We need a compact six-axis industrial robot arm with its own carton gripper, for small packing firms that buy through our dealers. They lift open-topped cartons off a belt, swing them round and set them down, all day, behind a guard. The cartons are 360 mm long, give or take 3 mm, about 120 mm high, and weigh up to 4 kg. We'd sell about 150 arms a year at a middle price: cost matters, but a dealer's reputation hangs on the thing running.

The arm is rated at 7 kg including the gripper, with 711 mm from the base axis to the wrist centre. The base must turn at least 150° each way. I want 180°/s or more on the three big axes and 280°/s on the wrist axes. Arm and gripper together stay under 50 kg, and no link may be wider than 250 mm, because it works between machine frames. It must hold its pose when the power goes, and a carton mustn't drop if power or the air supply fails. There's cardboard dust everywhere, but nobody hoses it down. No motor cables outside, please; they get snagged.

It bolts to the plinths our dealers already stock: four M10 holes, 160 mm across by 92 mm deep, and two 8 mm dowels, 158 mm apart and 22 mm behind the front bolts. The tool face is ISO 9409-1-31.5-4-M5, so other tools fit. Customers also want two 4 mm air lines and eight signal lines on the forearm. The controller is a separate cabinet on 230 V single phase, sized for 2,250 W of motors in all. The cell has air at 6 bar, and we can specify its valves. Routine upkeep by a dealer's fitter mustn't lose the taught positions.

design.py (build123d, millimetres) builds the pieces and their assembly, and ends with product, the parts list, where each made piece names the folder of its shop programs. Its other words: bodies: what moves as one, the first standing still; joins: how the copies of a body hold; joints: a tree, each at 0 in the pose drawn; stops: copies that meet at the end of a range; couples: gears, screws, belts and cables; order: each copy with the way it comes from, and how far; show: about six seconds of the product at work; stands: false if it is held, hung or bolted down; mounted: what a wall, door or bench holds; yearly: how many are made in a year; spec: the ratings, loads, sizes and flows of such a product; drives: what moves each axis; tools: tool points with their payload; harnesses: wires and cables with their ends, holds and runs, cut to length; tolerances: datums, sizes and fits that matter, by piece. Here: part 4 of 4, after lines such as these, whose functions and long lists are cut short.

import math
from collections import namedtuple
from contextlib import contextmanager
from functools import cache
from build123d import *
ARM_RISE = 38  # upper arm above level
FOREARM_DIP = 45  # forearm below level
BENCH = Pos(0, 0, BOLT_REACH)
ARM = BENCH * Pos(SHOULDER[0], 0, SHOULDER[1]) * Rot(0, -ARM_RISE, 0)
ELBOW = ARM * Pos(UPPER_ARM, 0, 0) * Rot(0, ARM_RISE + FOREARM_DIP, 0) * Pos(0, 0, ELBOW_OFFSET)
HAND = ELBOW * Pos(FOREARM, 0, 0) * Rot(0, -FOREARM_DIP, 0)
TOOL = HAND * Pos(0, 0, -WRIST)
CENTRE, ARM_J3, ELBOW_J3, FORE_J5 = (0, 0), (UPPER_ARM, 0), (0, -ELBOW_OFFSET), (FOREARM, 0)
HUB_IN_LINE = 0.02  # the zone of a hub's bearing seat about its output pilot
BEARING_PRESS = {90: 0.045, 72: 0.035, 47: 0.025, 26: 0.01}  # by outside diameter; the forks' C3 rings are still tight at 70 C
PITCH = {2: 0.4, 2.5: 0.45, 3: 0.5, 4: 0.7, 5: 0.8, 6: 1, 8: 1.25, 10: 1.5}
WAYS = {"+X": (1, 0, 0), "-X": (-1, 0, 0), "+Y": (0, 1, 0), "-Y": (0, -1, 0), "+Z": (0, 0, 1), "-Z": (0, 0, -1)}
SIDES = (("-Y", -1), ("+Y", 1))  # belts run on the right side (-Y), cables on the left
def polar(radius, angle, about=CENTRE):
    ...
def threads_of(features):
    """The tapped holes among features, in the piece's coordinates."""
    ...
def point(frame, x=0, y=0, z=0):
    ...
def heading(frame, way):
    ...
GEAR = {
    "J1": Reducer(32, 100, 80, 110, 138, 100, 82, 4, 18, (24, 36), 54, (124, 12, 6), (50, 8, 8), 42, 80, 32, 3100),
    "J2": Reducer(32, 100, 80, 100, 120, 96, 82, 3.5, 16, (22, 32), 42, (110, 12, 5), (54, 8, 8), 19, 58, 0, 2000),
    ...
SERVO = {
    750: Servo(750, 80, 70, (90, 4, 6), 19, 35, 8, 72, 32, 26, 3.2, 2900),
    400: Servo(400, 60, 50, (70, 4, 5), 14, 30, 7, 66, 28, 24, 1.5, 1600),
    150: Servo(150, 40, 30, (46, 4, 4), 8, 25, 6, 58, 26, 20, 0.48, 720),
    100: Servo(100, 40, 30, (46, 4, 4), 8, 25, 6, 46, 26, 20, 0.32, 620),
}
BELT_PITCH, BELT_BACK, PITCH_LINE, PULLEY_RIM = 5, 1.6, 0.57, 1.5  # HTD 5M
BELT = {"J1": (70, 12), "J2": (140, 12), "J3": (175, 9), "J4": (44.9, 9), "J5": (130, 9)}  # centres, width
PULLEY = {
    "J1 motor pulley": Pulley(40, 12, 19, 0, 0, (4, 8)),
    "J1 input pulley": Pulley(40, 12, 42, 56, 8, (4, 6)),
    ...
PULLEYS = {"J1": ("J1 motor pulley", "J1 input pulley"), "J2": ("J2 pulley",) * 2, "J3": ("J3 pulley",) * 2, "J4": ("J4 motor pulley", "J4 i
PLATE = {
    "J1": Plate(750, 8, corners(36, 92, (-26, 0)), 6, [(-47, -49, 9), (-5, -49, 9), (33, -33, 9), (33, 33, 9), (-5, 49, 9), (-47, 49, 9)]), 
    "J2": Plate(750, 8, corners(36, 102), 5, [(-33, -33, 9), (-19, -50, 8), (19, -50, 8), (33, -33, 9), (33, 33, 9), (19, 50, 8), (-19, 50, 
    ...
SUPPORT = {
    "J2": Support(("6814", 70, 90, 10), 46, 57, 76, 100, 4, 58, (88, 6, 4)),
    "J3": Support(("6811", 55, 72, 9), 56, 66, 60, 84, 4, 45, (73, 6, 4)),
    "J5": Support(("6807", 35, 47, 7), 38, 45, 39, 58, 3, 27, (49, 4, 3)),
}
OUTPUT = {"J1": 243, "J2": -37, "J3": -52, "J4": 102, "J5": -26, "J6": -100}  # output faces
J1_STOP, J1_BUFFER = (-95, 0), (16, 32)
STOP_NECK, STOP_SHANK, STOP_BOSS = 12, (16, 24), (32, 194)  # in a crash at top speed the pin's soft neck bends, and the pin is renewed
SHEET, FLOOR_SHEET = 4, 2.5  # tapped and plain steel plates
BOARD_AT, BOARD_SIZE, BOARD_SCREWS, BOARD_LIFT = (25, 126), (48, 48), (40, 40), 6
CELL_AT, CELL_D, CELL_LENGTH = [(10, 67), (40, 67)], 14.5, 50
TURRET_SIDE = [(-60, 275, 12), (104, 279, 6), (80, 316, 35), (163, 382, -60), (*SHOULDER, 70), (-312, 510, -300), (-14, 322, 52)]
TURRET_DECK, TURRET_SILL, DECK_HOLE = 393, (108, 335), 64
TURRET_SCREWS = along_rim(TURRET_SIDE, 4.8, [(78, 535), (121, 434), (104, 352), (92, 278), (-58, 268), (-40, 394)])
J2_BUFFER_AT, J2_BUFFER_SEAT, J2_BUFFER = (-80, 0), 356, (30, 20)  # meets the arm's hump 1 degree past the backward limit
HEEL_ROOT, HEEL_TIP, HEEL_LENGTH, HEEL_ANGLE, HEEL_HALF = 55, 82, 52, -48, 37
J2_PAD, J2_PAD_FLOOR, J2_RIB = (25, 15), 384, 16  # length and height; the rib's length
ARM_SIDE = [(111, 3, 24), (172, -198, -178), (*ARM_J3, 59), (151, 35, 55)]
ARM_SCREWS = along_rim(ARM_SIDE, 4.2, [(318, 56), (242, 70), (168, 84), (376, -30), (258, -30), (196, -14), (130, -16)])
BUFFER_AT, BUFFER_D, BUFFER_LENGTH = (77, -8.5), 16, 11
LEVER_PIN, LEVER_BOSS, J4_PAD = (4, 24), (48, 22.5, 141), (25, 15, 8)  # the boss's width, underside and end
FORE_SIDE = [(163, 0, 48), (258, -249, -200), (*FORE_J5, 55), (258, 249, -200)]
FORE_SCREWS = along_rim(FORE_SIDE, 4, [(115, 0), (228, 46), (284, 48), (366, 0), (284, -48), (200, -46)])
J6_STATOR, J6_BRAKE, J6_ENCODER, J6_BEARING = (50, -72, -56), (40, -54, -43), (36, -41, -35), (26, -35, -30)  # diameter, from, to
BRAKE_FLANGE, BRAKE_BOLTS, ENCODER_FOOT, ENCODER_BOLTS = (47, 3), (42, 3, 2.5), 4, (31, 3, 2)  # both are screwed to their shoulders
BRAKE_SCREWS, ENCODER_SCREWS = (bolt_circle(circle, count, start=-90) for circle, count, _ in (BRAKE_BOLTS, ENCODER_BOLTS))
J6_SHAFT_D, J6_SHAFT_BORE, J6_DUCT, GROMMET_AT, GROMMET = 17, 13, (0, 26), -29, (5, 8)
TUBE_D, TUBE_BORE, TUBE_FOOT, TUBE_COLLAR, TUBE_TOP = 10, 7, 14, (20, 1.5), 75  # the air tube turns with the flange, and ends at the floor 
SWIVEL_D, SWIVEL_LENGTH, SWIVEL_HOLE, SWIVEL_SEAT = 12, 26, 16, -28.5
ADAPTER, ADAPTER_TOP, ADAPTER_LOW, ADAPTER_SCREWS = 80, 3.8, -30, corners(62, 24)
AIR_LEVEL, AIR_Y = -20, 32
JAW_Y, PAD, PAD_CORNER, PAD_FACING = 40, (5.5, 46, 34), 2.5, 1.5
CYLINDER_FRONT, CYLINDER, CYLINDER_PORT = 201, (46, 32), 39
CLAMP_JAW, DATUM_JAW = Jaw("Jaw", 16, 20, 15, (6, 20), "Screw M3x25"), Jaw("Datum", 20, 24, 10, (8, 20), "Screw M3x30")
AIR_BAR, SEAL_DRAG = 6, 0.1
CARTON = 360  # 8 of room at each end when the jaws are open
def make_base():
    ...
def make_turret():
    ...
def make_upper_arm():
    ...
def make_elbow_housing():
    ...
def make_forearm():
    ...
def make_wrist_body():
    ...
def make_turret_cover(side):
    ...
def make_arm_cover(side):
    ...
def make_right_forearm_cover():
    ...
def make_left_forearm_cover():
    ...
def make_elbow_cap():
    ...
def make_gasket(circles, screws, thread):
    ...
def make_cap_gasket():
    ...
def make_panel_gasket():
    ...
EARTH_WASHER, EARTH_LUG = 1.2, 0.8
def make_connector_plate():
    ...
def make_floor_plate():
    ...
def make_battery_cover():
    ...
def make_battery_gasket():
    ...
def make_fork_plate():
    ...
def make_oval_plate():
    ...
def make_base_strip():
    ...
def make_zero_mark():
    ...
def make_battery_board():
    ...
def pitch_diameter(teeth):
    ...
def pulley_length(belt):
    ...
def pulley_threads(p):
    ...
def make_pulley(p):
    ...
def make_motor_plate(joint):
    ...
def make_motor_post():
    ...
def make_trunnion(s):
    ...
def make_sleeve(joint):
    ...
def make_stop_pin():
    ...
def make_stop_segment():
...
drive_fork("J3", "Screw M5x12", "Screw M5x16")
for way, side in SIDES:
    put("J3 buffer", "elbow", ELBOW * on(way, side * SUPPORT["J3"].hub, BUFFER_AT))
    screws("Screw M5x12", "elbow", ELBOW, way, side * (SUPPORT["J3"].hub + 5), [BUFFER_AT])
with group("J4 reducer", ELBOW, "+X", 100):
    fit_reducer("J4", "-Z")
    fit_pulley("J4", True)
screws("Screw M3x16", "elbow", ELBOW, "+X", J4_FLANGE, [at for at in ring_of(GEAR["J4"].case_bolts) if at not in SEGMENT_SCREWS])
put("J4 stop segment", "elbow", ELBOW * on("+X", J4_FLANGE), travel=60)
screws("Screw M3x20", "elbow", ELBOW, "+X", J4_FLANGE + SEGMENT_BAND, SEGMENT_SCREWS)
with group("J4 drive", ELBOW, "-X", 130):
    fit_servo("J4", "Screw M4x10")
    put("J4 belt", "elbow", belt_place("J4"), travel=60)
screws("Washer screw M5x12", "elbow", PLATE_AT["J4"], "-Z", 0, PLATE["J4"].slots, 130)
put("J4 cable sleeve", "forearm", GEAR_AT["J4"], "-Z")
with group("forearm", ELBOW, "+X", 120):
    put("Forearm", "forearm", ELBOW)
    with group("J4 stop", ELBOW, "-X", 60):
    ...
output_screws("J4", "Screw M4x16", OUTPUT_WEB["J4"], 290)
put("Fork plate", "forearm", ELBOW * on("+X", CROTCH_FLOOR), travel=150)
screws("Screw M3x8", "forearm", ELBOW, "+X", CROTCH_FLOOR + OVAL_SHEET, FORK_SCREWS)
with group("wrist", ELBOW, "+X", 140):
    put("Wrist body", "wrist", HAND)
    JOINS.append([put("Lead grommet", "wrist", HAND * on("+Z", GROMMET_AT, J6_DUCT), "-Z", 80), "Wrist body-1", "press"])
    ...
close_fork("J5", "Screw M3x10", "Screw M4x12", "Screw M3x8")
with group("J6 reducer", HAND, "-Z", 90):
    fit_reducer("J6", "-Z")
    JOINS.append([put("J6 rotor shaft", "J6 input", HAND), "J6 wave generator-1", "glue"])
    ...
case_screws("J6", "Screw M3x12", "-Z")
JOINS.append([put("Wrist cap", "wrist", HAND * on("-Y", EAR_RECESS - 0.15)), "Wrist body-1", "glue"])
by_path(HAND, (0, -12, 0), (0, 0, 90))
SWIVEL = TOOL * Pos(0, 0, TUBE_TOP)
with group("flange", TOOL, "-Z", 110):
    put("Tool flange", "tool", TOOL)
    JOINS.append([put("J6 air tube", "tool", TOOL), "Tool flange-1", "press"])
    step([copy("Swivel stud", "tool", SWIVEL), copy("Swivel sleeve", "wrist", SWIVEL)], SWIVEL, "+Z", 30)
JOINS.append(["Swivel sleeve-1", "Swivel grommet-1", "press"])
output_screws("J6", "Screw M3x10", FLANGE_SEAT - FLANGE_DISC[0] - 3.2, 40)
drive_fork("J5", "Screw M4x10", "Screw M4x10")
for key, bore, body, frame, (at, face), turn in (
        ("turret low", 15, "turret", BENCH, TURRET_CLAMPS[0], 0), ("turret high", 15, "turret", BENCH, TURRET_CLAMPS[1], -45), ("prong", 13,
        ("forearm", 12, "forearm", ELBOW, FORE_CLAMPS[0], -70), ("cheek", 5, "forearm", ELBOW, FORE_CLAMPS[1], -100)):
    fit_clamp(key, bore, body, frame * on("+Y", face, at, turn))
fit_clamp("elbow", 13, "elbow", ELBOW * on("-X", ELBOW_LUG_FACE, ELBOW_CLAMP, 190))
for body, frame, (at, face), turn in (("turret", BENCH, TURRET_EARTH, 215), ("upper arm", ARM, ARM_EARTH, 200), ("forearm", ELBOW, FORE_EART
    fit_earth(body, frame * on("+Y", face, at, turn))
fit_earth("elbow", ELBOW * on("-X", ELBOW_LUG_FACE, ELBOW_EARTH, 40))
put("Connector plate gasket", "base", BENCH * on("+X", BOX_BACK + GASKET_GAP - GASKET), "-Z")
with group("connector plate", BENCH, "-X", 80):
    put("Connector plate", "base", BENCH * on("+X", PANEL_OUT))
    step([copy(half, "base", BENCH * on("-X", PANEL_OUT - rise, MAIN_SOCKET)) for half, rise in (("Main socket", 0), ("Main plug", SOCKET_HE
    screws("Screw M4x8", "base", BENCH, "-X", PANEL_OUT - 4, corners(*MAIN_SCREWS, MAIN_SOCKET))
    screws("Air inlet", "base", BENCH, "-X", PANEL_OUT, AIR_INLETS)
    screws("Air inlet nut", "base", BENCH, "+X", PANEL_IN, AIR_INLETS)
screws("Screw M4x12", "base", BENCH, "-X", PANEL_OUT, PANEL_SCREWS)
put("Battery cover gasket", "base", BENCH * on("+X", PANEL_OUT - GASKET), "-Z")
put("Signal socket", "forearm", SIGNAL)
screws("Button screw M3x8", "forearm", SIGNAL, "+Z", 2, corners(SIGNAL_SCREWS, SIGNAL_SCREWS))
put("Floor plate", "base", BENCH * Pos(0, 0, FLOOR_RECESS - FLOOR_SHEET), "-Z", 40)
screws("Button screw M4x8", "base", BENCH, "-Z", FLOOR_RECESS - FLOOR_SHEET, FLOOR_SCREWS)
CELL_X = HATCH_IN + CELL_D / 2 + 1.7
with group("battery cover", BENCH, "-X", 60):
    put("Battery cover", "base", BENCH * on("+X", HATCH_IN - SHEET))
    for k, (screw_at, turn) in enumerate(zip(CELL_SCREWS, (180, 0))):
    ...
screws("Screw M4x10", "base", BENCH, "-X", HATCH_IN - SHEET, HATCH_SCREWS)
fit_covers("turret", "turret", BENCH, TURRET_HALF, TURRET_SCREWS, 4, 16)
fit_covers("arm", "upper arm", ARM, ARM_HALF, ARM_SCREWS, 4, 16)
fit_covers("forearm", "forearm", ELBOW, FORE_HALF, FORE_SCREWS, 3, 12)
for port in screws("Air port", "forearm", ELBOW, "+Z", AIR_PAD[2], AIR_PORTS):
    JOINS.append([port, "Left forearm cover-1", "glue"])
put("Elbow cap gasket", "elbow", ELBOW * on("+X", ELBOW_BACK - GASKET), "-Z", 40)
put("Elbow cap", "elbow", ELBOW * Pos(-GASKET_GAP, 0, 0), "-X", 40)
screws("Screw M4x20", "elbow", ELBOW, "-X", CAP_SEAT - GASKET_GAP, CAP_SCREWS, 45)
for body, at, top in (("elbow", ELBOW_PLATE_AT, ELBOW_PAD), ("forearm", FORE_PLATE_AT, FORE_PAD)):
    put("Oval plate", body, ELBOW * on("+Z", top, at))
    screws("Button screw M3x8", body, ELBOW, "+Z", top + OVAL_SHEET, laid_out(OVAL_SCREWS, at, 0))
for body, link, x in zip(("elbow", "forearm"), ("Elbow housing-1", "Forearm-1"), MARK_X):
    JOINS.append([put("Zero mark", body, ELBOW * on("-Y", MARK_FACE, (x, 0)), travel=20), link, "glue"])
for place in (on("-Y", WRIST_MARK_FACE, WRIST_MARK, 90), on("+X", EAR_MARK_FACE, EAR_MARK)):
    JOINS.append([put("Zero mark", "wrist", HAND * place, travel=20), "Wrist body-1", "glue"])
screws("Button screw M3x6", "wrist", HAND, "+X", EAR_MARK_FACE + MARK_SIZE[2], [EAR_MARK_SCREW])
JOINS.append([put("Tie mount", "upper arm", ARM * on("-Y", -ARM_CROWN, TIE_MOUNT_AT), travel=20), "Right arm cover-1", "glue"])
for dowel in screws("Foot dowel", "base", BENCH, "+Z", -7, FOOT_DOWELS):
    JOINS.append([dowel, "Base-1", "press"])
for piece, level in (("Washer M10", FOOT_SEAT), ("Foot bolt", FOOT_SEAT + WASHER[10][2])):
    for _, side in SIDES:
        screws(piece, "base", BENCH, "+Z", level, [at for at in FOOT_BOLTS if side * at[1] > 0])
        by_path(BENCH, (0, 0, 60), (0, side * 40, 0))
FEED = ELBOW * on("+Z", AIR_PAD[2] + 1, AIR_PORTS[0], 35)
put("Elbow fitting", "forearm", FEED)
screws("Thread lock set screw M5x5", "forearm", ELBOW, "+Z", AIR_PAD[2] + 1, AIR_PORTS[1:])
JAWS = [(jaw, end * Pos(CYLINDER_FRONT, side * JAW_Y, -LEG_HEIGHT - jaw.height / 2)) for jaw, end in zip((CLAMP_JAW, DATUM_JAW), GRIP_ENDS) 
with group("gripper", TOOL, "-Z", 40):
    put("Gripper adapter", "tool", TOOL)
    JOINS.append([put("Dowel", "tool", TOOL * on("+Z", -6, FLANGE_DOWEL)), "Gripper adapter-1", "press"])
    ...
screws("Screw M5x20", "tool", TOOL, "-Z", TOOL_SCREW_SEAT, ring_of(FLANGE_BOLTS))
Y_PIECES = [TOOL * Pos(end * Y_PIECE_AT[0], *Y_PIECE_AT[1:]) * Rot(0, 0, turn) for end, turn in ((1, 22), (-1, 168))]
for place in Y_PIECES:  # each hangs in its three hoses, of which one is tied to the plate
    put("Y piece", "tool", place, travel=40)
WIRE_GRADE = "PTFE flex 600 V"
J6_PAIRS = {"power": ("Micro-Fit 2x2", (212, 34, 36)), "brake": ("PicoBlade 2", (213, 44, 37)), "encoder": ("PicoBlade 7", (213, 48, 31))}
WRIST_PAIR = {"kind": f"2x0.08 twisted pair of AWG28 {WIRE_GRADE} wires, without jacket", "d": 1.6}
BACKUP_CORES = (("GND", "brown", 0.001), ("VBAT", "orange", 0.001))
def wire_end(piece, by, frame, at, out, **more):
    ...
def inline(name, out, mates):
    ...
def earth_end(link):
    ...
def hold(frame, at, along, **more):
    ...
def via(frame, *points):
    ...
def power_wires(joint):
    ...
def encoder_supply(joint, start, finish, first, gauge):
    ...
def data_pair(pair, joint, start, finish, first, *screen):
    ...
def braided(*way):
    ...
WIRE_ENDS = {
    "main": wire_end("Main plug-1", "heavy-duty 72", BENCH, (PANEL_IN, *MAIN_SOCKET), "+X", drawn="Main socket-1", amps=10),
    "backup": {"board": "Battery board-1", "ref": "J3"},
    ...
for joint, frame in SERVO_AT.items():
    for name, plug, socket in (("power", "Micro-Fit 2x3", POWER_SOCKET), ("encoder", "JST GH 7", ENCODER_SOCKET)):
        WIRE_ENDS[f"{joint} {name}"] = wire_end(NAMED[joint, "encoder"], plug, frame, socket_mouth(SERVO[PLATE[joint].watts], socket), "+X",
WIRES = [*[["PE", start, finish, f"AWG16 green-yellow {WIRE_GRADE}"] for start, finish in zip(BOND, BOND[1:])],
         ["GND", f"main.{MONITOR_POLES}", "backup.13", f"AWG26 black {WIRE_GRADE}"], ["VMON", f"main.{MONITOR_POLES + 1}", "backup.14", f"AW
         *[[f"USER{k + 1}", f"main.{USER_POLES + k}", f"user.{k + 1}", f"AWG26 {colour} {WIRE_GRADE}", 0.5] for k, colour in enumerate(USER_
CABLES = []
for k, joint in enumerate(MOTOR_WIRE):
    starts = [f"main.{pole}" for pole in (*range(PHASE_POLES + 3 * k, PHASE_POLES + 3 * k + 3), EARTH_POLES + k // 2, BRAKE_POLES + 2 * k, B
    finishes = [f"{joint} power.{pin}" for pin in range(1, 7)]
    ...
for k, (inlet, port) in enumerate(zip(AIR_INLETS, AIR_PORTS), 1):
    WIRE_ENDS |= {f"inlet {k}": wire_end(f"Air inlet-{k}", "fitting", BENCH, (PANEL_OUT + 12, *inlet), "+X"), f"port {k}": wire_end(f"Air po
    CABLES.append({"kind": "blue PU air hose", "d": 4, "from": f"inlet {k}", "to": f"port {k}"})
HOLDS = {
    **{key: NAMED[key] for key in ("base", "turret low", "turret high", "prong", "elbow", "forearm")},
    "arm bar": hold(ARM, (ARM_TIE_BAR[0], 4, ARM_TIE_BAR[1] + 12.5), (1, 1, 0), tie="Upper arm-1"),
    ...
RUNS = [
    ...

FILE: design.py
    {"via": ["panel fork", 285, *via(BENCH, (-62, -50, 128), (-43, -50, 104), (-64, -50, 78), (-98, -57, 72), (-120, -60, 46), (-98, -53, 20), (-66, -49, 17)), "J1 fork", 69, "base"], "cover": "ties"},
    ["backup", 200, *via(BENCH, (-118, 12, 128), (-118, -2, 100), (-118, -8, 66), (-118, -22, 62), (-120, -26, 100), (-116, -38, 126)), "panel fork"],
    ["inlet 1", 118, *via(BENCH, (-113, -41, 54), (-112, -37, 90), (-111, -44, 120)), "panel fork"],
    ["inlet 2", 100, *via(BENCH, (-117, -44, 74), (-118, -42, 100), (-113, -47, 123)), "panel fork"],
    ["J1 fork", 80, *via(BENCH, (-8, -36, 24), (-6, -14, 32)), "J1 power"],
    ["J1 fork", 105, *via(BENCH, (-4, -38, 22), (3, -18, 28), (-8, 2, 32)), "J1 encoder"],
    ["J1 fork", 120, *via(BENCH, (-4, -32, 16), (10, 6, 17)), "base earth"],
    braided("base", 440, *via(BENCH, (53, 0, 28), (42, 36, 44), (8, 44, 60), (-15, 18, 76), (-6, -20, 90), (24, -26, 102), (34, 0, 114), (12, 10, 134), (0, 0, 160), (0, 0, 250), (-6, 6, 272)),
            "J2 fork", 58, *via(BENCH, (-37, 44, 298)), "turret low"),
    ["J2 fork", 76, *via(BENCH, (-24, 46, 280), (-8, 57, 277), (6, 55, 282)), "J2 power"],
    ["J2 fork", 82, *via(BENCH, (-28, 40, 283), (-19, 56, 278), (0, 58, 280)), "J2 encoder"],
    ["turret low", 98, *via(BENCH, (-34, 60, 356), (-12, 64, 379)), "turret earth"],
    braided("turret low", 115, *via(BENCH, (-38, 62, 358), (-20, 72, 394)), "turret high"),
    braided("turret high", 238, *via(BENCH, (19, 81, 434), (36, 86, 451), (57, 75, 467), (66, 51, 471)), *via(ARM, (4, 27, -1), (14, 4, 0), (39, -12, 2), (64, -10, 4)), "arm bar"),
    braided("arm bar", 103, *via(ARM, (98, 24, 5), (109, 46, 5), (127, 69, 6)), "J3 fork", 90, "prong"),
    ["J3 fork", 100, *via(ARM, (190, 68, 14), (206, 48, 20)), "J3 power"],
    ["J3 fork", 120, *via(ARM, (174, 80, 10), (194, 81, 24), (205, 69, 35), (207, 45, 37)), "J3 encoder"],
    ["J3 fork", 85, *via(ARM, (185, 78, 22)), "upper arm earth"],
    braided("prong", 245, *via(ARM, (258, 82, 13), (280, 93, 15), (304, 96, 14), (323, 86, 8), (330, 64, -2)), *via(ELBOW, (2, 44, -41), (-10, 32, -55), (-31, 28, -59), (-50, 28, -46)), "elbow"),
    ["elbow", 135, *via(ELBOW, (-64, 16, -4), (-72, -10, -2), (-73, -34, -14), (-71, -40, -34)), "J4 power"],
    ["elbow", 160, *via(ELBOW, (-62, 17, -2), (-76, -6, 8), (-78, -32, -4), (-74, -43, -28), (-70, -37, -46)), "J4 encoder"],
    ["elbow", 75, *via(ELBOW, (-54, 14, -8), (-52, -14, -10)), "elbow earth"],
    ["elbow", 325, *via(ELBOW, (-61, 18, -2), (-62, -1, 13), (-50, -23, 13), (-31, -32, 2), (-9, -25, -8), (10, -10, -8), (32, 0, 0), (107, 0, 0), (127, 15, 3), (142, 32, 12)), "forearm"],
    ["forearm", 110, *via(ELBOW, (188, 30, 22), (200, 8, 18), (196, -14, 20)), "user"],
    ["forearm", 100, *via(ELBOW, (208, 38, 20), (226, 43, 4), (224, 42, -14)), "J5 power"],
    ["forearm", 119, *via(ELBOW, (186, 37, 33), (210, 37, 38), (227, 38, 30), (228, 41, 7)), "J5 encoder"],
    ["forearm", 118, *via(ELBOW, (215, 45, 22), (244, 53, 4)), "forearm earth"],
    ["forearm", 225, *via(ELBOW, (220, 46, 22), (243, 55, -2), (215, 60, -28), (180, 60, -15)), "port 1"],
    ["forearm", 200, *via(ELBOW, (215, 42, 22), (238, 44, 14), (243, 53, -7), (220, 63, -13), (202, 63, 4)), "port 2"],
    ["forearm", 45, "J6 power"],
    ["forearm", 52, "J6 brake"],
    ["forearm", 52, "J6 encoder"],
]
# Unit, place, way out, length below the grommet and behind the plug. Each lead is threaded bare as its unit goes in, and the earth lug is
# screwed down before the reducer closes the room; braid and plugs follow. The stator's earth lead ends in that lug
J6_LEADS = {"power": ("J6 stator-1", (0, J6_STATOR[0] / 2 - 1.5, J6_STATOR[2]), "+Z", 31, 50), "brake": ("J6 brake-1", (0, J6_BRAKE[0] / 2, J6_BRAKE[1] + 2), (0, 1, 0.5), 29, 50),
            "encoder": ("J6 encoder head-1", (0, J6_ENCODER[0] / 2, J6_ENCODER[1] + 1), "+Y", 19, 43)}
ARM_WIRED = "Connector plate gasket-1"
HARNESSES = [
    {"name": "Arm", "after": ARM_WIRED, "ends": WIRE_ENDS, "holds": HOLDS, "runs": RUNS, "wires": WIRES, "cables": CABLES},
    {"name": "Wrist", "after": NAMED["earth", "wrist"][0],
     "ends": {**{f"{name} plug": inline(name, "+X", f"Arm.J6 {name}") | {"fitted_in_place": True, "after": ARM_WIRED} for name in J6_PAIRS},
              **{name: wire_end(piece, "lead", HAND, at, out, pitch=1.1, row=WAYS["+X"]) for name, (piece, at, out, *_) in J6_LEADS.items()},
              "earth": earth_end("wrist"), "stator earth": wire_end("J6 stator-1", "lead", HAND, (*polar(J6_STATOR[0] / 2 - 3, 105), J6_STATOR[2]), "+Z")},
     "holds": {"cheek": NAMED["cheek"] | {"after": ARM_WIRED}, "grommet": hold(HAND, (*J6_DUCT, GROMMET_AT + 3), "+Z", by="Lead grommet-1")},
     "runs": [*[[f"{name} plug", lead[-1], "cheek"] for name, lead in J6_LEADS.items()],
              braided("cheek", 212, *via(ELBOW, (284, 58, 28), (314, 61, 35), (340, 62, 20), (342, 62, -6), (324, 54, -8), (316, 42, -3)), *via(HAND, (0, 34, -2), (0, 27, -14)), "grommet"),
              *[["grommet", lead[-2], name] for name, lead in J6_LEADS.items()],
              ["grommet", 49, *via(HAND, (2, 28.5, -60)), "earth"], ["earth", 37, *via(HAND, (3, 28, -70), (-2, 28.5, -61), (-4, 25.5, -51)), "stator earth"]],
     "wires": [*[[net, f"power plug.{pin}", f"power.{pin}", *wire] for pin, (net, *wire) in enumerate(power_wires("J6")[:3], 1)],
               *[["PE", start, "earth.1", power_wires("J6")[3][1]] for start in ("power plug.4", "stator earth.1")],
               *[[net, f"brake plug.{pin}", f"brake.{pin}", *wire] for pin, (net, *wire) in enumerate(power_wires("J6")[4:], 1)],
               *encoder_supply("J6", "encoder plug", "encoder", 1, 28), ["SCREEN", "encoder plug.7", "encoder.7", f"AWG28 grey {WIRE_GRADE}"],
               *[[net, f"encoder plug.{pin}", f"encoder.{pin}", f"AWG28 {colour} {WIRE_GRADE}", amps] for pin, (net, colour, amps) in enumerate(BACKUP_CORES, 5)]],
     "cables": [data_pair(WRIST_PAIR, "J6", "encoder plug", "encoder", 1)]}]
for k, ((y, z), net) in enumerate(zip(CELL_AT, ("CELL_A", "CELL_B")), 1):
    top = z + CELL_LENGTH / 2
    HARNESSES.append({"name": f"Cell {k} lead", "after": "Battery board-1",
                      "ends": {"cell": wire_end(f"Encoder cell-{k}", "lead", BENCH, (CELL_X + 4, y, top), "+Z", pitch=1.5), "board": {"board": "Battery board-1", "ref": f"J{k}", "keyed": "label"}},
                      "runs": [{"via": ["cell", 32, *via(BENCH, (CELL_X + 17, y, top + 11)), "board"], "cover": "twisted"}],
                      "wires": [[net, "cell.1", "board.1", "AWG26 red"], ["GND", "cell.2", "board.2", "AWG26 black"]]})
# the controller's cable is bought ready-made; only its first stretch is drawn, without its cores
HARNESSES.append({"name": "Controller cable", "runs": [["plug", 290, *via(BENCH, (-318, -8, 122), (-338, 75, 72)), "cabinet"]],
                  "ends": {"plug": wire_end("Main plug-1", "lead", PLACES["Main plug"][0], (0, 0, HOOD_HEIGHT + GLAND), "+Z"), "cabinet": {"by": "open", "at": point(BENCH, -335, 170, 12), "out": [0, -0.94, 0.34]}},
                  "cables": [{"kind": "grey ready-made hybrid robot cable", "d": 18, "from": "plug", "to": "cabinet"}]})
HOSE = {"kind": "black PU air hose", "d": 6}
JAW_HOSES = {"right": (119, [(254, 57, -54), (255, 42, -80), (246, 18, -99)]), "left": (106, [(251, 70, -52), (250, 85, -70), (245, 90, -91)])}  # from the tie that joins them


def hose(name, start, finish, *way, **holds):
    HARNESSES.append({"name": name, "ends": {"in": start, "out": finish}, "holds": holds, "runs": [["in", *way, "out"]], "cables": [HOSE | {"from": "in", "to": "out"}]})


def fitting(piece, k):
    return wire_end(f"{piece}-{k}", "fitting", PLACES[piece][k - 1], (0, 0, FITTING_LENGTH), "+Z")


hose("Feed hose", wire_end("Elbow fitting-1", "fitting", FEED, (ELBOW_FITTING[0], 0, ELBOW_FITTING[1]), "+X"), wire_end("Swivel sleeve-1", "fitting", SWIVEL, (0, 0, SWIVEL_LENGTH), "+Z"), 315,
     *via(ELBOW, (205, 84, 62), (245, 72, 92), (280, 44, 108), (296, 14, 96), (296, 0, 60), (305, 0, 28)))
for k, (side, place) in enumerate(zip((1, -1), Y_PIECES)):
    piece = f"Y piece-{k + 1}"
    hose(f"Side hose {k + 1}", fitting("Tube fitting", k + 1), wire_end(piece, "fitting", place, (-Y_REACH, 0, 0), "-X"), 41, "tie", 61,
         tie=hold(TOOL, (side * 94, AIR_Y - 3, ADAPTER_LOW + 4), "+X", tie="Gripper plate-1"))
    holds = {"pair": hold(TOOL, (side * 216, 49, -15), (side * 9, 4, -1)), "tie": hold(TOOL, (side * 241, 59, -28), (side * 6, 1, -8))}
    ends, runs = {}, [{"via": ["pair", 31, "tie"], "cover": "ties"}]
    for branch, (name, (length, points)) in enumerate(JAW_HOSES.items()):
        start = wire_end(piece, "fitting", place, (Y_REACH, side * Y_SPREAD * SIDES[branch][1], 0), "+X")
        ends |= {f"{name} in": start, f"{name} out": fitting("Air fitting", 1 + 2 * k + (branch != k))}
        runs += [[f"{name} in", round(math.dist(start["at"], holds["pair"]["at"]) + 0.3, 1), "pair"], ["tie", length, *via(TOOL, *[(side * x, y, z) for x, y, z in points]), f"{name} out"]]
    HARNESSES.append({"name": f"Jaw hoses {k + 1}", "ends": ends, "holds": holds, "runs": runs, "cables": [HOSE | {"from": f"{name} in", "to": f"{name} out"} for name in JAW_HOSES]})


def copies(piece, shape):
    return [place * shape for place in PLACES[piece]]


def bearing_ring(bearing, outer):
    """One ring of a sealed bearing; the balls are drawn as a ridge on the inner ring"""
    _, bore, outside, width = bearing
    split, seat = bore + 0.32 * (outside - bore) + 0.06 * outer, outside if outer else bore
    return turned([(seat, 0), (split, 0), (split, 0.25 * width), (split + width / 2, width / 2), (split, 0.75 * width), (split, width), (seat, width)])


if __name__ == "__main__":
    assembly = Compound(children=[
        *copies("Base", make_base()),  # Base
        *copies("J1 circular spline", make_circular_spline(GEAR["J1"])),  # J1 circular spline
        *copies("J1 crossed roller bearing", make_crossed_rollers(GEAR["J1"])),  # J1 crossed roller bearing
        *copies("J1 lip seal", make_lip_seal(GEAR["J1"])),  # J1 lip seal
        *copies("J1 flexspline", make_flexspline(GEAR["J1"])),  # J1 flexspline
        *copies("J1 wave generator", make_wave_generator("J1")),  # J1 wave generator
        *copies("J1 input pulley", make_pulley(PULLEY["J1 input pulley"])),  # J1 input pulley
        *copies("Thread lock set screw M4x6", make_set_screw(4, 6)),  # Thread lock set screw M4x6
        *copies("J1 stop pin", make_stop_pin()),  # J1 stop pin
        *copies("J1 buffer", make_ring(STOP_NECK - 0.2, J1_BUFFER[0], 0, J1_BUFFER[1] - 1)),  # J1 buffer
        *copies("Motor post", make_motor_post()),  # Motor post
        *copies("Button screw M8x20", make_button_screw(8, 20)),  # Button screw M8x20
        *copies("J1 motor plate", make_motor_plate("J1")),  # J1 motor plate
        *copies("Servo 750 W stator", make_servo_stator(SERVO[750])),  # Servo 750 W stator
        *copies("Servo 750 W brake", make_servo_brake(SERVO[750])),  # Servo 750 W brake
        *copies("Servo 750 W encoder", make_servo_encoder(SERVO[750])),  # Servo 750 W encoder
        *copies("Servo 750 W rotor", make_servo_rotor(SERVO[750])),  # Servo 750 W rotor
        *copies("J1 motor pulley", make_pulley(PULLEY["J1 motor pulley"])),  # J1 motor pulley
        *copies("Thread lock set screw M4x8", make_set_screw(4, 8)),  # Thread lock set screw M4x8
        *copies("J1 belt", make_belt("J1")),  # J1 belt
        *copies("Washer M8", make_washer(8)),  # Washer M8
        *copies("Floor plate", make_floor_plate()),  # Floor plate
        *copies("Clamp 13 mm", make_cable_clamp(13)),  # Clamp 13 mm
        *copies("Clamp 16 mm", make_cable_clamp(16)),  # Clamp 16 mm
        *copies("Base strip", make_base_strip()),  # Base strip
        *copies("J1 cable sleeve", make_sleeve("J1")),  # J1 cable sleeve
        *copies("Turret", make_turret()),  # Turret
        *copies("J2 buffer", make_stud_buffer(*J2_BUFFER)),  # J2 buffer
        *copies("J2 stop pad", make_stop_pad(J2_PAD[0], 2 * HEEL_HALF, J2_PAD[1])),  # J2 stop pad
        *copies("Upper arm", make_upper_arm()),  # Upper arm
        *copies("J2 bearing outer ring", bearing_ring(SUPPORT["J2"].bearing, True)),  # J2 bearing outer ring
        *copies("J2 bearing inner ring", bearing_ring(SUPPORT["J2"].bearing, False)),  # J2 bearing inner ring
        *copies("J2 circular spline", make_circular_spline(GEAR["J2"])),  # J2 circular spline
        *copies("J2 crossed roller bearing", make_crossed_rollers(GEAR["J2"])),  # J2 crossed roller bearing
        *copies("J2 lip seal", make_lip_seal(GEAR["J2"])),  # J2 lip seal
        *copies("J2 flexspline", make_flexspline(GEAR["J2"])),  # J2 flexspline
        *copies("J2 wave generator", make_wave_generator("J2")),  # J2 wave generator
        *copies("J2 pulley", make_pulley(PULLEY["J2 pulley"])),  # J2 pulley
        *copies("J2 trunnion", make_trunnion(SUPPORT["J2"])),  # J2 trunnion
        *copies("J2 motor plate", make_motor_plate("J2")),  # J2 motor plate
        *copies("J2 belt", make_belt("J2")),  # J2 belt
        *copies("Washer M5", make_washer(5)),  # Washer M5
        *copies("Elbow housing", make_elbow_housing()),  # Elbow housing
        *copies("J3 bearing outer ring", bearing_ring(SUPPORT["J3"].bearing, True)),  # J3 bearing outer ring
        *copies("J3 bearing inner ring", bearing_ring(SUPPORT["J3"].bearing, False)),  # J3 bearing inner ring
        *copies("J3 circular spline", make_circular_spline(GEAR["J3"])),  # J3 circular spline
        *copies("J3 crossed roller bearing", make_crossed_rollers(GEAR["J3"])),  # J3 crossed roller bearing
        *copies("J3 lip seal", make_lip_seal(GEAR["J3"])),  # J3 lip seal
        *copies("J3 flexspline", make_flexspline(GEAR["J3"])),  # J3 flexspline
        *copies("J3 wave generator", make_wave_generator("J3")),  # J3 wave generator
        *copies("J3 pulley", make_pulley(PULLEY["J3 pulley"])),  # J3 pulley
        *copies("J3 trunnion", make_trunnion(SUPPORT["J3"])),  # J3 trunnion
        *copies("J3 motor plate", make_motor_plate("J3")),  # J3 motor plate
        *copies("Servo 400 W stator", make_servo_stator(SERVO[400])),  # Servo 400 W stator
        *copies("Servo 400 W brake", make_servo_brake(SERVO[400])),  # Servo 400 W brake
        *copies("Servo 400 W encoder", make_servo_encoder(SERVO[400])),  # Servo 400 W encoder
        *copies("Servo 400 W rotor", make_servo_rotor(SERVO[400])),  # Servo 400 W rotor
        *copies("J3 belt", make_belt("J3")),  # J3 belt
        *copies("J3 buffer", make_buffer(BUFFER_D, BUFFER_LENGTH, 5, 5)),  # J3 buffer
        *copies("J4 circular spline", make_circular_spline(GEAR["J4"])),  # J4 circular spline
        *copies("J4 crossed roller bearing", make_crossed_rollers(GEAR["J4"])),  # J4 crossed roller bearing

        *copies("J4 lip seal", make_lip_seal(GEAR["J4"])),  # J4 lip seal
        *copies("J4 flexspline", make_flexspline(GEAR["J4"])),  # J4 flexspline
        *copies("J4 wave generator", make_wave_generator("J4")),  # J4 wave generator
        *copies("J4 input pulley", make_pulley(PULLEY["J4 input pulley"])),  # J4 input pulley
        *copies("J4 motor plate", make_motor_plate("J4")),  # J4 motor plate
        *copies("Servo 150 W stator", make_servo_stator(SERVO[150])),  # Servo 150 W stator
        *copies("Servo 150 W brake", make_servo_brake(SERVO[150])),  # Servo 150 W brake
        *copies("Servo 150 W encoder", make_servo_encoder(SERVO[150])),  # Servo 150 W encoder
        *copies("Servo 150 W rotor", make_servo_rotor(SERVO[150])),  # Servo 150 W rotor
        *copies("J4 motor pulley", make_pulley(PULLEY["J4 motor pulley"])),  # J4 motor pulley
        *copies("Washer screw M5x12", make_washer_screw(5, 12)),  # Washer screw M5x12
        *copies("J4 stop segment", make_stop_segment()),  # J4 stop segment
        *copies("J4 stop lever", make_stop_lever()),  # J4 stop lever
        *copies("J4 stop pad", make_stop_pad(*J4_PAD)),  # J4 stop pad
        *copies("J4 lever pin", make_dowel(*LEVER_PIN)),  # J4 lever pin
        *copies("Servo 100 W stator", make_servo_stator(SERVO[100])),  # Servo 100 W stator
        *copies("Servo 100 W brake", make_servo_brake(SERVO[100])),  # Servo 100 W brake
        *copies("Servo 100 W encoder", make_servo_encoder(SERVO[100])),  # Servo 100 W encoder
        *copies("Servo 100 W rotor", make_servo_rotor(SERVO[100])),  # Servo 100 W rotor
        *copies("Wrist pulley", make_pulley(PULLEY["Wrist pulley"])),  # Wrist pulley
        *copies("Thread lock set screw M3x6", make_set_screw(3, 6)),  # Thread lock set screw M3x6
        *copies("J4 belt", make_belt("J4")),  # J4 belt
        *copies("J4 cable sleeve", make_sleeve("J4")),  # J4 cable sleeve
        *copies("Forearm", make_forearm()),  # Forearm
        *copies("Fork plate", make_fork_plate()),  # Fork plate
        *copies("Wrist body", make_wrist_body()),  # Wrist body
        *copies("Lead grommet", make_ring(GROMMET[0], GROMMET[1] + 0.2, 0, 6)),  # Lead grommet
        *copies("Swivel grommet", make_swivel_grommet()),  # Swivel grommet
        *copies("J6 bearing outer ring", bearing_ring(("6803", 17, 26, 5), True)),  # J6 bearing outer ring
        *copies("J6 bearing inner ring", bearing_ring(("6803", 17, 26, 5), False)),  # J6 bearing inner ring
        *copies("J6 encoder head", make_j6_unit(22.6, *J6_ENCODER, J6_ENCODER[0], ENCODER_FOOT, ENCODER_BOLTS, ENCODER_SCREWS)),  # J6 encoder head
        *copies("J6 brake", make_j6_unit(24.2, *J6_BRAKE, *BRAKE_FLANGE, BRAKE_BOLTS, BRAKE_SCREWS)),  # J6 brake
        *copies("Thread lock screw M2x8", make_cap_screw(2, 8)),  # Thread lock screw M2x8
        *copies("Thread lock screw M2.5x8", make_cap_screw(2.5, 8)),  # Thread lock screw M2.5x8
        *copies("J6 stator", make_ring(30, J6_STATOR[0] - 0.03, *J6_STATOR[1:])),  # J6 stator
        *copies("J6 circular spline", make_circular_spline(GEAR["J6"])),  # J6 circular spline
        *copies("J6 crossed roller bearing", make_crossed_rollers(GEAR["J6"])),  # J6 crossed roller bearing
        *copies("J6 lip seal", make_lip_seal(GEAR["J6"])),  # J6 lip seal
        *copies("J6 flexspline", make_flexspline(GEAR["J6"])),  # J6 flexspline
        *copies("J6 wave generator", make_wave_generator("J6")),  # J6 wave generator
        *copies("J6 rotor shaft", make_rotor_shaft()),  # J6 rotor shaft
        *copies("J6 rotor", make_ring(J6_SHAFT_D, 29, J6_CAM[1] + 3, J6_STATOR[2])),  # J6 rotor
        *copies("J6 brake hub", make_brake_hub()),  # J6 brake hub
        *copies("Thread lock set screw M3x5", make_set_screw(3, 5)),  # Thread lock set screw M3x5
        *copies("J6 encoder ring", make_ring(J6_SHAFT_D, 22, J6_BRAKE[2], J6_ENCODER[2] - 1)),  # J6 encoder ring
        *copies("Tool flange", make_tool_flange()),  # Tool flange
        *copies("J6 air tube", make_air_tube()),  # J6 air tube
        *copies("Swivel stud", make_swivel_stud()),  # Swivel stud
        *copies("Swivel sleeve", make_swivel_sleeve()),  # Swivel sleeve
        *copies("J5 bearing outer ring", bearing_ring(SUPPORT["J5"].bearing, True)),  # J5 bearing outer ring
        *copies("J5 bearing inner ring", bearing_ring(SUPPORT["J5"].bearing, False)),  # J5 bearing inner ring
        *copies("J5 circular spline", make_circular_spline(GEAR["J5"])),  # J5 circular spline
        *copies("J5 crossed roller bearing", make_crossed_rollers(GEAR["J5"])),  # J5 crossed roller bearing
        *copies("J5 lip seal", make_lip_seal(GEAR["J5"])),  # J5 lip seal
        *copies("J5 flexspline", make_flexspline(GEAR["J5"])),  # J5 flexspline
        *copies("J5 wave generator", make_wave_generator("J5")),  # J5 wave generator
        *copies("J5 trunnion", make_trunnion(SUPPORT["J5"])),  # J5 trunnion
        *copies("Wrist cap", make_wrist_cap()),  # Wrist cap
        *copies("Tube fitting", make_fitting()),  # Tube fitting
        *copies("J5 motor plate", make_motor_plate("J5")),  # J5 motor plate
        *copies("J5 belt", make_belt("J5")),  # J5 belt
        *copies("Washer M4", make_washer(4)),  # Washer M4
        *copies("Clamp 12 mm", make_cable_clamp(12)),  # Clamp 12 mm
        *copies("Clamp 15 mm", make_cable_clamp(15)),  # Clamp 15 mm
        *copies("Clamp 5 mm", make_cable_clamp(5)),  # Clamp 5 mm
        *copies("Signal socket", make_signal_socket()),  # Signal socket
        *copies("Connector plate gasket", make_panel_gasket()),  # Connector plate gasket
        *copies("Connector plate", make_connector_plate()),  # Connector plate
        *copies("Main socket", make_main_socket()),  # Main socket
        *copies("Main plug", make_main_plug()),  # Main plug
        *copies("Air inlet", make_bulkhead_union()),  # Air inlet
        *copies("Air inlet nut", make_thin_nut()),  # Air inlet nut
        *copies("Earth washer", make_ring(4.3, 8, 0, EARTH_WASHER)),  # Earth washer
        *copies("Earth screw", make_button_screw(4, 8)),  # Earth screw
        *copies("Battery cover gasket", make_battery_gasket()),  # Battery cover gasket
        *copies("Battery cover", make_battery_cover()),  # Battery cover
        *copies("Board spacer", make_spacer(3, BOARD_LIFT, SHEET)),  # Board spacer
        *copies("Battery board", make_battery_board()),  # Battery board
        *copies("Clamp 14.5 mm", make_cable_clamp(14.5)),  # Clamp 14.5 mm
        *copies("Encoder cell", make_ring(0, CELL_D, 0, CELL_LENGTH)),  # Encoder cell
        *copies("Turret gasket", make_gasket(TURRET_SIDE, TURRET_SCREWS, 4)),  # Turret gasket
        *copies("Right turret cover", make_turret_cover(-1)),  # Right turret cover
        *copies("Left turret cover", make_turret_cover(1)),  # Left turret cover
        *copies("Arm gasket", make_gasket(ARM_SIDE, ARM_SCREWS, 4)),  # Arm gasket
        *copies("Right arm cover", make_arm_cover(-1)),  # Right arm cover
        *copies("Left arm cover", make_arm_cover(1)),  # Left arm cover
        *copies("Forearm gasket", make_gasket(FORE_SIDE, FORE_SCREWS, 3)),  # Forearm gasket
        *copies("Right forearm cover", make_right_forearm_cover()),  # Right forearm cover
        *copies("Left forearm cover", make_left_forearm_cover()),  # Left forearm cover
        *copies("Air port", turned([(5, 1), (12, 1), (12, 0), (9.8, 0), (9.8, -16), (4, -16), (4, -6), (5, -6)])),  # Air port
        *copies("Elbow cap gasket", make_cap_gasket()),  # Elbow cap gasket
        *copies("Elbow cap", make_elbow_cap()),  # Elbow cap
        *copies("Oval plate", make_oval_plate()),  # Oval plate
        *copies("Zero mark", make_zero_mark()),  # Zero mark
        *copies("Deck plug", make_blanking_plug(DECK_HOLE, 8, 2, 2.5)),  # Deck plug
        *copies("Tie mount", make_tie_mount()),  # Tie mount
        *copies("Foot dowel", make_dowel(8, 24)),  # Foot dowel
        *copies("Washer M10", make_washer(10)),  # Washer M10
        *copies("Foot bolt", make_cap_screw(10, 30)),  # Foot bolt
        *copies("Elbow fitting", make_elbow_fitting()),  # Elbow fitting
        *copies("Thread lock set screw M5x5", make_set_screw(5, 5)),  # Thread lock set screw M5x5
        *copies("Gripper adapter", make_adapter()),  # Gripper adapter
        *copies("Dowel", make_dowel(5, 12)),  # Dowel
        *copies("Air nipple", make_air_nipple()),  # Air nipple
        *copies("Nipple seal", make_o_ring(TUBE_BORE, SEAL_CORD)),  # Nipple seal
        *copies("Gripper plate", make_gripper_plate()),  # Gripper plate
        *copies("Gripper leg", make_gripper_leg()),  # Gripper leg
        *copies("Thread lock screw M4x12", make_cap_screw(4, 12)),  # Thread lock screw M4x12
        *copies("Jaw cylinder", make_cylinder_body(CLAMP_JAW)),  # Jaw cylinder
        *copies("Jaw piston", make_cylinder_rod(CLAMP_JAW)),  # Jaw piston
        *copies("Datum cylinder", make_cylinder_body(DATUM_JAW)),  # Datum cylinder
        *copies("Datum piston", make_cylinder_rod(DATUM_JAW)),  # Datum piston
        *copies("Jaw pad", make_jaw_pad()),  # Jaw pad
        *copies("Pad facing", make_pad_facing()),  # Pad facing
        *copies("Breather", make_breather()),  # Breather
        *copies("Thread lock screw M3x10", make_cap_screw(3, 10)),  # Thread lock screw M3x10
        *copies("Air fitting", make_fitting()),  # Air fitting
        *copies("Y piece", make_y_piece()),  # Y piece
        *copies("Button screw M3x6", make_button_screw(3, 6)),  # Button screw M3x6
        *copies("Button screw M3x8", make_button_screw(3, 8)),  # Button screw M3x8
        *copies("Button screw M4x6", make_button_screw(4, 6)),  # Button screw M4x6
        *copies("Button screw M4x8", make_button_screw(4, 8)),  # Button screw M4x8
        *copies("Screw M3x8", make_cap_screw(3, 8)),  # Screw M3x8
        *copies("Screw M3x10", make_cap_screw(3, 10)),  # Screw M3x10
        *copies("Screw M3x12", make_cap_screw(3, 12)),  # Screw M3x12
        *copies("Screw M3x16", make_cap_screw(3, 16)),  # Screw M3x16
        *copies("Screw M3x20", make_cap_screw(3, 20)),  # Screw M3x20
        *copies("Screw M3x25", make_cap_screw(3, 25)),  # Screw M3x25
        *copies("Screw M3x30", make_cap_screw(3, 30)),  # Screw M3x30
        *copies("Screw M4x8", make_cap_screw(4, 8)),  # Screw M4x8
        *copies("Screw M4x10", make_cap_screw(4, 10)),  # Screw M4x10
        *copies("Screw M4x12", make_cap_screw(4, 12)),  # Screw M4x12
        *copies("Screw M4x16", make_cap_screw(4, 16)),  # Screw M4x16
        *copies("Screw M4x20", make_cap_screw(4, 20)),  # Screw M4x20
        *copies("Screw M5x12", make_cap_screw(5, 12)),  # Screw M5x12
        *copies("Screw M5x16", make_cap_screw(5, 16)),  # Screw M5x16
        *copies("Screw M5x20", make_cap_screw(5, 20)),  # Screw M5x20
        *copies("Screw M6x16", make_cap_screw(6, 16)),  # Screw M6x16
        *copies("Screw M6x22", make_cap_screw(6, 22)),  # Screw M6x22
        *copies("Screw M8x25", make_cap_screw(8, 25)),  # Screw M8x25
    ])

# ---------------------------------------------------------------- product
ORANGE, BLACK, BLUE, RED = "#f4772e paint", "#1b1c1e paint", "#1f45c8 paint", "#b8141e anodised aluminium"
CAST, BAR = "aluminium A356", "aluminium 6061-T6"
MADE = {
    "Base": (CAST, BLACK), "Turret": (CAST, ORANGE), "Upper arm": (CAST, ORANGE), "Elbow housing": (CAST, ORANGE), "Forearm": (CAST, ORANGE), "Wrist body": (CAST, BLUE),
    **{f"{hand} {link} cover": ("PA12", "#2c2d31 paint" if link == "arm" else ORANGE) for link in ("turret", "arm", "forearm") for hand in ("Right", "Left")},
    "Elbow cap": ("PA12", ORANGE),
    **{f"{link} gasket": ("foam", "black rubber") for link in ("Turret", "Arm", "Elbow cap", "Forearm", "Connector plate", "Battery cover")},
    "Connector plate": ("mild steel S235", "zinc steel"), "Floor plate": ("steel DC01", "zinc steel"), "Battery cover": ("mild steel S235", "zinc steel"),
    **{name: ("stainless steel 304", "stainless steel") for name in ("Oval plate", "Base strip", "Fork plate", "Zero mark")},
    **{name: (BAR, "aluminium") for name in ("J1 input pulley", "J4 input pulley", *[f"{j} motor plate" for j in PLATE], *[f"{j} trunnion" for j in SUPPORT], "Motor post")},
    **{name: ("acetal (POM)", "white plastic") for name in ("J1 cable sleeve", "J4 cable sleeve")},
    "Jaw pad": ("PA6", "white plastic"), "Pad facing": ("rubber NBR", "white rubber"), "J1 stop pin": ("steel C45", "blackened steel"), "Air nipple": ("brass C360", "brass"),
    "J6 air tube": ("brass C360", "brass"), "J6 rotor shaft": ("steel C45", "steel"), "Tool flange": ("stainless steel 303", "stainless steel"), "Wrist cap": (BAR, BLUE),
    "Gripper adapter": (BAR, "#17161c anodised aluminium"), "Gripper plate": (BAR, RED), "Gripper leg": (BAR, RED),
    "Battery board": ("FR4", "green plastic"),
    **{name: ("steel C45", "blackened steel") for name in ("J4 stop segment", "J4 stop lever")},
}


def unit(name, finish, material, grams, *threads):
    return {"bought": name, "finish": finish, "material": material, "grams": round(grams, 1), **({"threads": list(threads)} if threads else {})}


def thread(male, d, start, end, pitch=None):
    return {"male": male, "d": d, "pitch": pitch or PITCH[d], "from": start, "to": end}


def stud(d, length):
    return thread(True, d, [0, 0, 0], [0, 0, -length])


PIECES = {name: {"folder": name.lower().replace(" ", "_"), "material": material, "finish": finish} for name, (material, finish) in MADE.items()}
for name in PLACES:
    kind, _, size = name.removeprefix("Thread lock ").rpartition(" ")
    if standard := {"screw": "ISO4762", "button screw": "ISO7380", "set screw": "ISO4026"}.get(kind.lower()):
        PIECES[name] = {"bought": f"{standard} {size}"}
for joint, g in GEAR.items():
    name = f"strain wave reducer size {g.size}, {g.ratio}:1, {'hollow shaft' if g.bore else 'short, with input shaft'}, sealed, with crossed roller bearing"
    PIECES |= {f"{joint} circular spline": unit(name, "steel", "steel", 0.53 * g.grams), f"{joint} crossed roller bearing": unit(name, "chrome", "steel", g.out_d * g.size ** 2 / 2200),
               f"{joint} lip seal": unit(name, "black rubber", "rubber NBR", 1), f"{joint} wave generator": unit(name, "steel", "steel", (0.2 if g.shaft_end > g.length else 0.1) * g.grams),
               f"{joint} flexspline": unit(name, "blackened steel", "steel", 0.26 * g.grams, *threads_of(output_threads(g)))}
for s in SERVO.values():
    name = f"AC servo motor {s.watts} W 200 V 3000 rpm ({6000 if s.frame == 40 else 5000} at most), {s.frame} frame, with 24 V brake {s.brake_nm} N m and 17-bit absolute encoder"
    for part, finish, share in (("stator", "black paint", 0.52), ("rotor", "steel", 0.24), ("brake", "aluminium", 0.19), ("encoder", "dark red plastic", 0.05)):
        PIECES[f"Servo {s.watts} W {part}"] = unit(name, finish, "steel", share * s.grams)
for name, p in PULLEY.items():
    if name not in MADE:
        PIECES[name] = unit(f"timing pulley HTD {p.teeth}-5M-{p.belt}, one flange, bore {p.bore} H7 with keyway", "aluminium", "aluminium",
                            ((pitch_diameter(p.teeth) - 2.5) ** 2 - p.bore ** 2) * pulley_length(p.belt) / 470, *threads_of(pulley_threads(p)))
for joint, (centres, width) in BELT.items():
    length = round(2 * centres + sum(PULLEY[name].teeth for name in PULLEYS[joint]) * BELT_PITCH / 2)
    PIECES[f"{joint} belt"] = unit(f"timing belt HTD {length}-5M-{width}", "black rubber", "rubber CR", length * width / 250)
for (joint, s), grams in zip(SUPPORT.items(), (134, 83, 29)):
    for ring, share in (("outer", 0.65), ("inner", 0.35)):
        PIECES[f"{joint} bearing {ring} ring"] = unit("ball bearing {}-2RS C3, {} x {} x {}".format(*s.bearing), "steel", "steel", share * grams)
J6_MOTOR = "frameless servo motor 100 W 200 V, 50 x 16, stator for bonding"
J6_HOLD = "spring-applied brake 24 V 0.3 N m, hollow, flange with {1} holes for M{2} on {0}".format(*BRAKE_BOLTS)
J6_SENSOR = "hollow absolute encoder 17-bit, multi-turn, head on an aluminium carrier with {1} holes for M{2} on {0}".format(*ENCODER_BOLTS)
MAIN_SET = "heavy-duty connector set 16B, 72 poles, 250 V 10 A: bulkhead socket with two locking levers, hood plug with gland"
for jaw in (CLAMP_JAW, DATUM_JAW):
    name = "single-acting guided compact cylinder, bore {}, stroke {}, extended by air at {} bar, return spring {} to {} N".format(jaw.bore, jaw.stroke, AIR_BAR, *jaw.spring)
    ports = [thread(False, 5, [CYLINDER_PORT, side * CYLINDER[1] / 2, 0], [CYLINDER_PORT, side * 7, 0]) for _, side in SIDES]
    PIECES |= {f"{jaw.name} cylinder": unit(name, "aluminium", "aluminium", 3.4 * jaw.height, *ports),
               f"{jaw.name} piston": unit(name, "steel", "steel", 2 * jaw.bore, thread(False, 3, [-ROD_OUT, 0, 0], [3, 0, 0]))}
ROTARY_FITTING = "rotary push-in fitting M5 for 6 mm tube, with ball bearing, 500 rpm"
PIECES |= {
    "J6 bearing outer ring": {"bought": "BEARING 6803"}, "J6 bearing inner ring": {"bought": "BEARING 6803"},
    "J6 stator": unit(J6_MOTOR, "copper", "steel", 105), "J6 rotor": unit(J6_MOTOR, "steel", "steel", 42),
    "J6 brake": unit(J6_HOLD, "blackened steel", "steel", 70), "J6 brake hub": unit(J6_HOLD, "steel", "steel", 18, *threads_of([HUB_SCREW])),
    "J6 encoder head": unit(J6_SENSOR, "aluminium", "aluminium", 8), "J6 encoder ring": unit(J6_SENSOR, "steel", "steel", 6),
    "Dowel": {"bought": "ISO2338 5x12"}, "Earth screw": {"bought": "ISO7380 M4x8"}, "Foot dowel": {"bought": "ISO2338 8x24"},
    "J4 lever pin": {"bought": "ISO2338 {}x{}".format(*LEVER_PIN)},
    "Foot bolt": {"bought": "ISO4762 M10x30", "finish": "chrome"},
    **{f"Thread lock screw {size}": {"bought": f"ISO4762 {size}", "finish": "blackened steel"} for size in ("M3x10", "M4x12")},
    "Washer M10": unit("small washer ISO 7092 M10", "steel", "steel", 2), "Tie mount": unit("adhesive cable tie mount 16 x 16", "light grey plastic", "PA6", 0.6),
    **{f"Washer M{d}": {"bought": f"ISO7089 M{d}"} for d in (4, 5, 8)},
    "Washer screw M5x12": unit("socket cap screw M5 x 12 with captive washer, ISO 10644", "steel", "steel", 3.5, stud(5, 11)),
    "Earth washer": unit("serrated contact washer DIN 6798 A4.3", "zinc steel", "steel", 0.2),
    "Board spacer": unit("hexagon spacer M3 x 6", "brass", "brass", 1, stud(3, SHEET), thread(False, 3, [0, 0, BOARD_LIFT], [0, 0, BOARD_LIFT - 5.2])),
    **{name: unit(f"cushioned P-clip DIN 3016, {name[6:]}", "black rubber", "steel", 0.36 * float(name.split()[1])) for name in PLACES if name.startswith("Clamp")},
    "Encoder cell": unit("lithium thionyl chloride primary cell ER14505 3.6 V 2.4 Ah with leads", "#1668b8 plastic", "steel", 19),
    "Main socket": unit(MAIN_SET, "light grey paint", "aluminium", 210),
    "Main plug": unit(MAIN_SET, "#d9dadb paint", "aluminium", 290),
    "Signal socket": unit("round flange socket 16 mm, 8 poles", "dark grey paint", "zinc", 16),
    "J1 buffer": unit(f"polyurethane buffer sleeve {J1_BUFFER[0]} x {STOP_NECK}, 90 Shore A", "black rubber", "rubber PU", 3),
    "J2 buffer": unit("polyurethane stop buffer {} x {}, 90 Shore A, on a steel plate with M8 stud".format(*J2_BUFFER), "black rubber", "rubber PU", 30, stud(8, 10)),
    **{name: unit("polyurethane buffer block {} x {} x {}, 95 Shore A".format(*size), "#d9732b rubber", "rubber PU", math.prod(size) / 850)
       for name, size in (("J2 stop pad", (2 * HEEL_HALF, *J2_PAD)), ("J4 stop pad", J4_PAD))},
    "J3 buffer": unit(f"stop buffer {BUFFER_D} x {BUFFER_LENGTH}, polyurethane on a flanged steel sleeve", "black plastic", "steel", 6),
    "Deck plug": unit(f"blanking plug {DECK_HOLE} mm", "#f4772e plastic", "rubber NBR", 14),
    "Lead grommet": unit("cable bush {} x {} x 6".format(*GROMMET), "black rubber", "rubber NBR", 0.2),
    "Swivel grommet": unit(f"flanged rubber bush {SWIVEL_D} x {SWIVEL_HOLE}", "black rubber", "rubber NBR", 0.7),
    "Swivel stud": unit(ROTARY_FITTING, "chrome", "brass", 5, stud(5, 4)), "Swivel sleeve": unit(ROTARY_FITTING, "black plastic", "brass", 7),
    "Breather": unit("sintered breather M5", "chrome", "brass", 2, stud(5, 4)),
    "Tube fitting": unit("black push-in fitting M5 for 6 mm tube", "black plastic", "brass", 4, stud(5, 4)),
    "Nipple seal": {"bought": f"ORING {TUBE_BORE}x{SEAL_CORD}"},
    "Air inlet": unit("bulkhead push-in union 4 mm", "chrome", "brass", 14, thread(True, 12, [0, 0, 0], [0, 0, -12], 1)),
    "Air inlet nut": unit("bulkhead nut M12x1", "chrome", "brass", 2, thread(False, 12, [0, 0, 4], [0, 0, 0], 1)),
    "Air port": unit("push-in cartridge 4 mm with M5 port", "chrome", "brass", 8, thread(False, 5, [0, 0, 1], [0, 0, -6])),
    "Air fitting": unit("push-in fitting M5 for 6 mm tube", "chrome", "brass", 5, stud(5, 4)),
    "Elbow fitting": unit("swivel push-in elbow M5 for 6 mm tube", "white plastic", "PBT-GF30", 5, stud(5, 4)),
    "Y piece": unit("push-in Y connector for 6 mm tube", "white plastic", "PBT-GF30", 6),
}

LEAN, BEND = 90 - ARM_RISE, ARM_RISE + FOREARM_DIP - 90  # J2 from upright, J3 from square
# J2 and J3 are rated at their reducers' limits for average load, and peak at those for starting and stopping
# The ranges are those of the bare arm; with this gripper on, the controller's zones keep it off base and links
AXES = {"J1": ("+Z", (-170, 170), 137, 180, 250), "J2": ("+Y", (-90 - LEAN, 130 - LEAN), 151, 233, 200), "J3": ("+Y", (-135 - BEND, 65 - BEND), 75, 110, 250),
        "J4": ("+X", (-170, 170), 18, 30, 320), "J5": ("+Y", (FOREARM_DIP - 210, FOREARM_DIP + 30), 18, 29, 320), "J6": ("+Z", (-360, 360), 6.9, 15, 500)}
JOINTS, COUPLES, DRIVES = [], [], []
for joint, (way, span, rated, peak, speed) in AXES.items():
    hinge = {"type": "hinge", "on": CARRIER[joint], "at": point(GEAR_AT[joint], z=roller_track(GEAR[joint])[1]), "axis": heading(FRAME[joint], way)}
    JOINTS += [{"name": joint, **hinge, "moves": MOVED[joint], "range": span}, {"name": f"{joint} input", **hinge, "moves": f"{joint} input"}]
    COUPLES.append({"follows": f"{joint} input", "drive": joint, "ratio": -GEAR[joint].ratio, "between": [f"{joint} wave generator-1", f"{joint} flexspline-1"], "unit": True})
    if joint in BELT:
        JOINTS.append({"name": f"{joint} motor", **hinge, "moves": f"{joint} motor", "at": point(SERVO_AT[joint])})
        COUPLES.append({"follows": f"{joint} motor", "drive": f"{joint} input", "between": [NAMED[joint, "pulley", False], NAMED[joint, "pulley", True]], "belt": f"{joint} belt-1"})
    motor = [NAMED[joint, "stator"], NAMED[joint, "rotor"]] if joint in BELT else ["J6 stator-1", "J6 rotor-1"]
    DRIVES.append({"joint": joint, "by": motor, "rated": rated, "peak": peak, "speed": speed, "brake": True})
for k, (jaw, place) in enumerate(JAWS, 1):
    JOINTS.append({"name": f"jaw {k}", "type": "slide", "on": "tool", "moves": f"jaw {k}", "at": point(place), "axis": heading(place, "-X"), "range": [0, jaw.stroke]})
    thrust = (1 - SEAL_DRAG) * AIR_BAR / 10 * math.pi * jaw.bore ** 2 / 4
    DRIVES.append({"joint": f"jaw {k}", "by": NAMED["jaw", k], "rated": int(thrust - jaw.spring[1]), "peak": int(thrust - jaw.spring[0]), "speed": 100})
JAW_GAP = 2 * (CYLINDER_FRONT - ROD_OUT - PAD[0] - PAD_FACING)

GRIP = {f"jaw {k}": DATUM_JAW.stroke if jaw is DATUM_JAW else JAW_GAP - CARTON - DATUM_JAW.stroke for k, (jaw, _) in enumerate(JAWS, 1)}
TOLERANCES = {link: {"datums": [[x, OUTPUT[joint], z], [x + GEAR[joint].out_d / 2, OUTPUT[joint] - 0.7, z]],  # output face and pilot
                     "features": [{"at": [x, s.hub - s.bearing[3] / 2, z], "d": s.bearing[2] - BEARING_PRESS[s.bearing[2]], "size": "JS6", "position": HUB_IN_LINE}]}
              for link, (x, z), (joint, s) in zip(("Upper arm", "Elbow housing", "Wrist body"), (CENTRE, ELBOW_J3, CENTRE), SUPPORT.items())}
TOLERANCES["together"] = [["Gripper adapter", "Gripper plate"]]

product = {
    "name": "Six-axis industrial robot arm with box gripper",
    "yearly": 150,
    "pieces": PIECES,
    "bodies": BODIES,
    "joins": JOINS,
    "joints": JOINTS,
    "couples": COUPLES,
    "drives": DRIVES,
    "stops": [{"joint": f"jaw {k}", "at": at, "between": NAMED["jaw", k][::-1]} for k, (jaw, _) in enumerate(JAWS, 1) for at in (0, jaw.stroke)],
    "tools": [{"on": "Tool flange-1", "at": point(TOOL), "payload_kg": 7}],  # the flange's rating, of which the gripper takes 3 kg
    "order": STEPS[0],
    "harnesses": HARNESSES,
    "tolerances": TOLERANCES,
    "show": [
        {"move": {"J2": 18, "J3": -2, "J5": -16}, "seconds": 0.9},
        {"move": GRIP, "seconds": 0.3},
        {"move": {"J2": -30, "J3": 5, "J5": 25}, "seconds": 1},
        {"move": {"J1": 95, "J4": 40, "J6": 90}, "seconds": 1.3},
        {"move": {"J2": 14, "J3": -2, "J4": 0, "J5": -12}, "seconds": 1},
        {"move": dict.fromkeys(GRIP, 0), "seconds": 0.3},
        {"move": {"J1": 0, "J2": 0, "J3": 0, "J5": 0, "J6": 0}, "seconds": 1.4},
    ],
    "stands": False,
    "mounted": ["Base-1", *[name for name in BODIES["base"] if name.startswith("Foot")]],
    # volts are the controller's supply, which gives the arm 200 V three-phase; watts are the six motors' together
    "spec": {"grams": 41000, "volts": 230, "watts": 2250,  # mass estimated: 38 kg of arm and 3 kg of gripper
             "flows": [{"of": "air", "bar": AIR_BAR, "in": point(SWIVEL, z=-2), "out": point(place, z=6), "bore": 2} for place in PLACES["Tube fitting"]]},
}
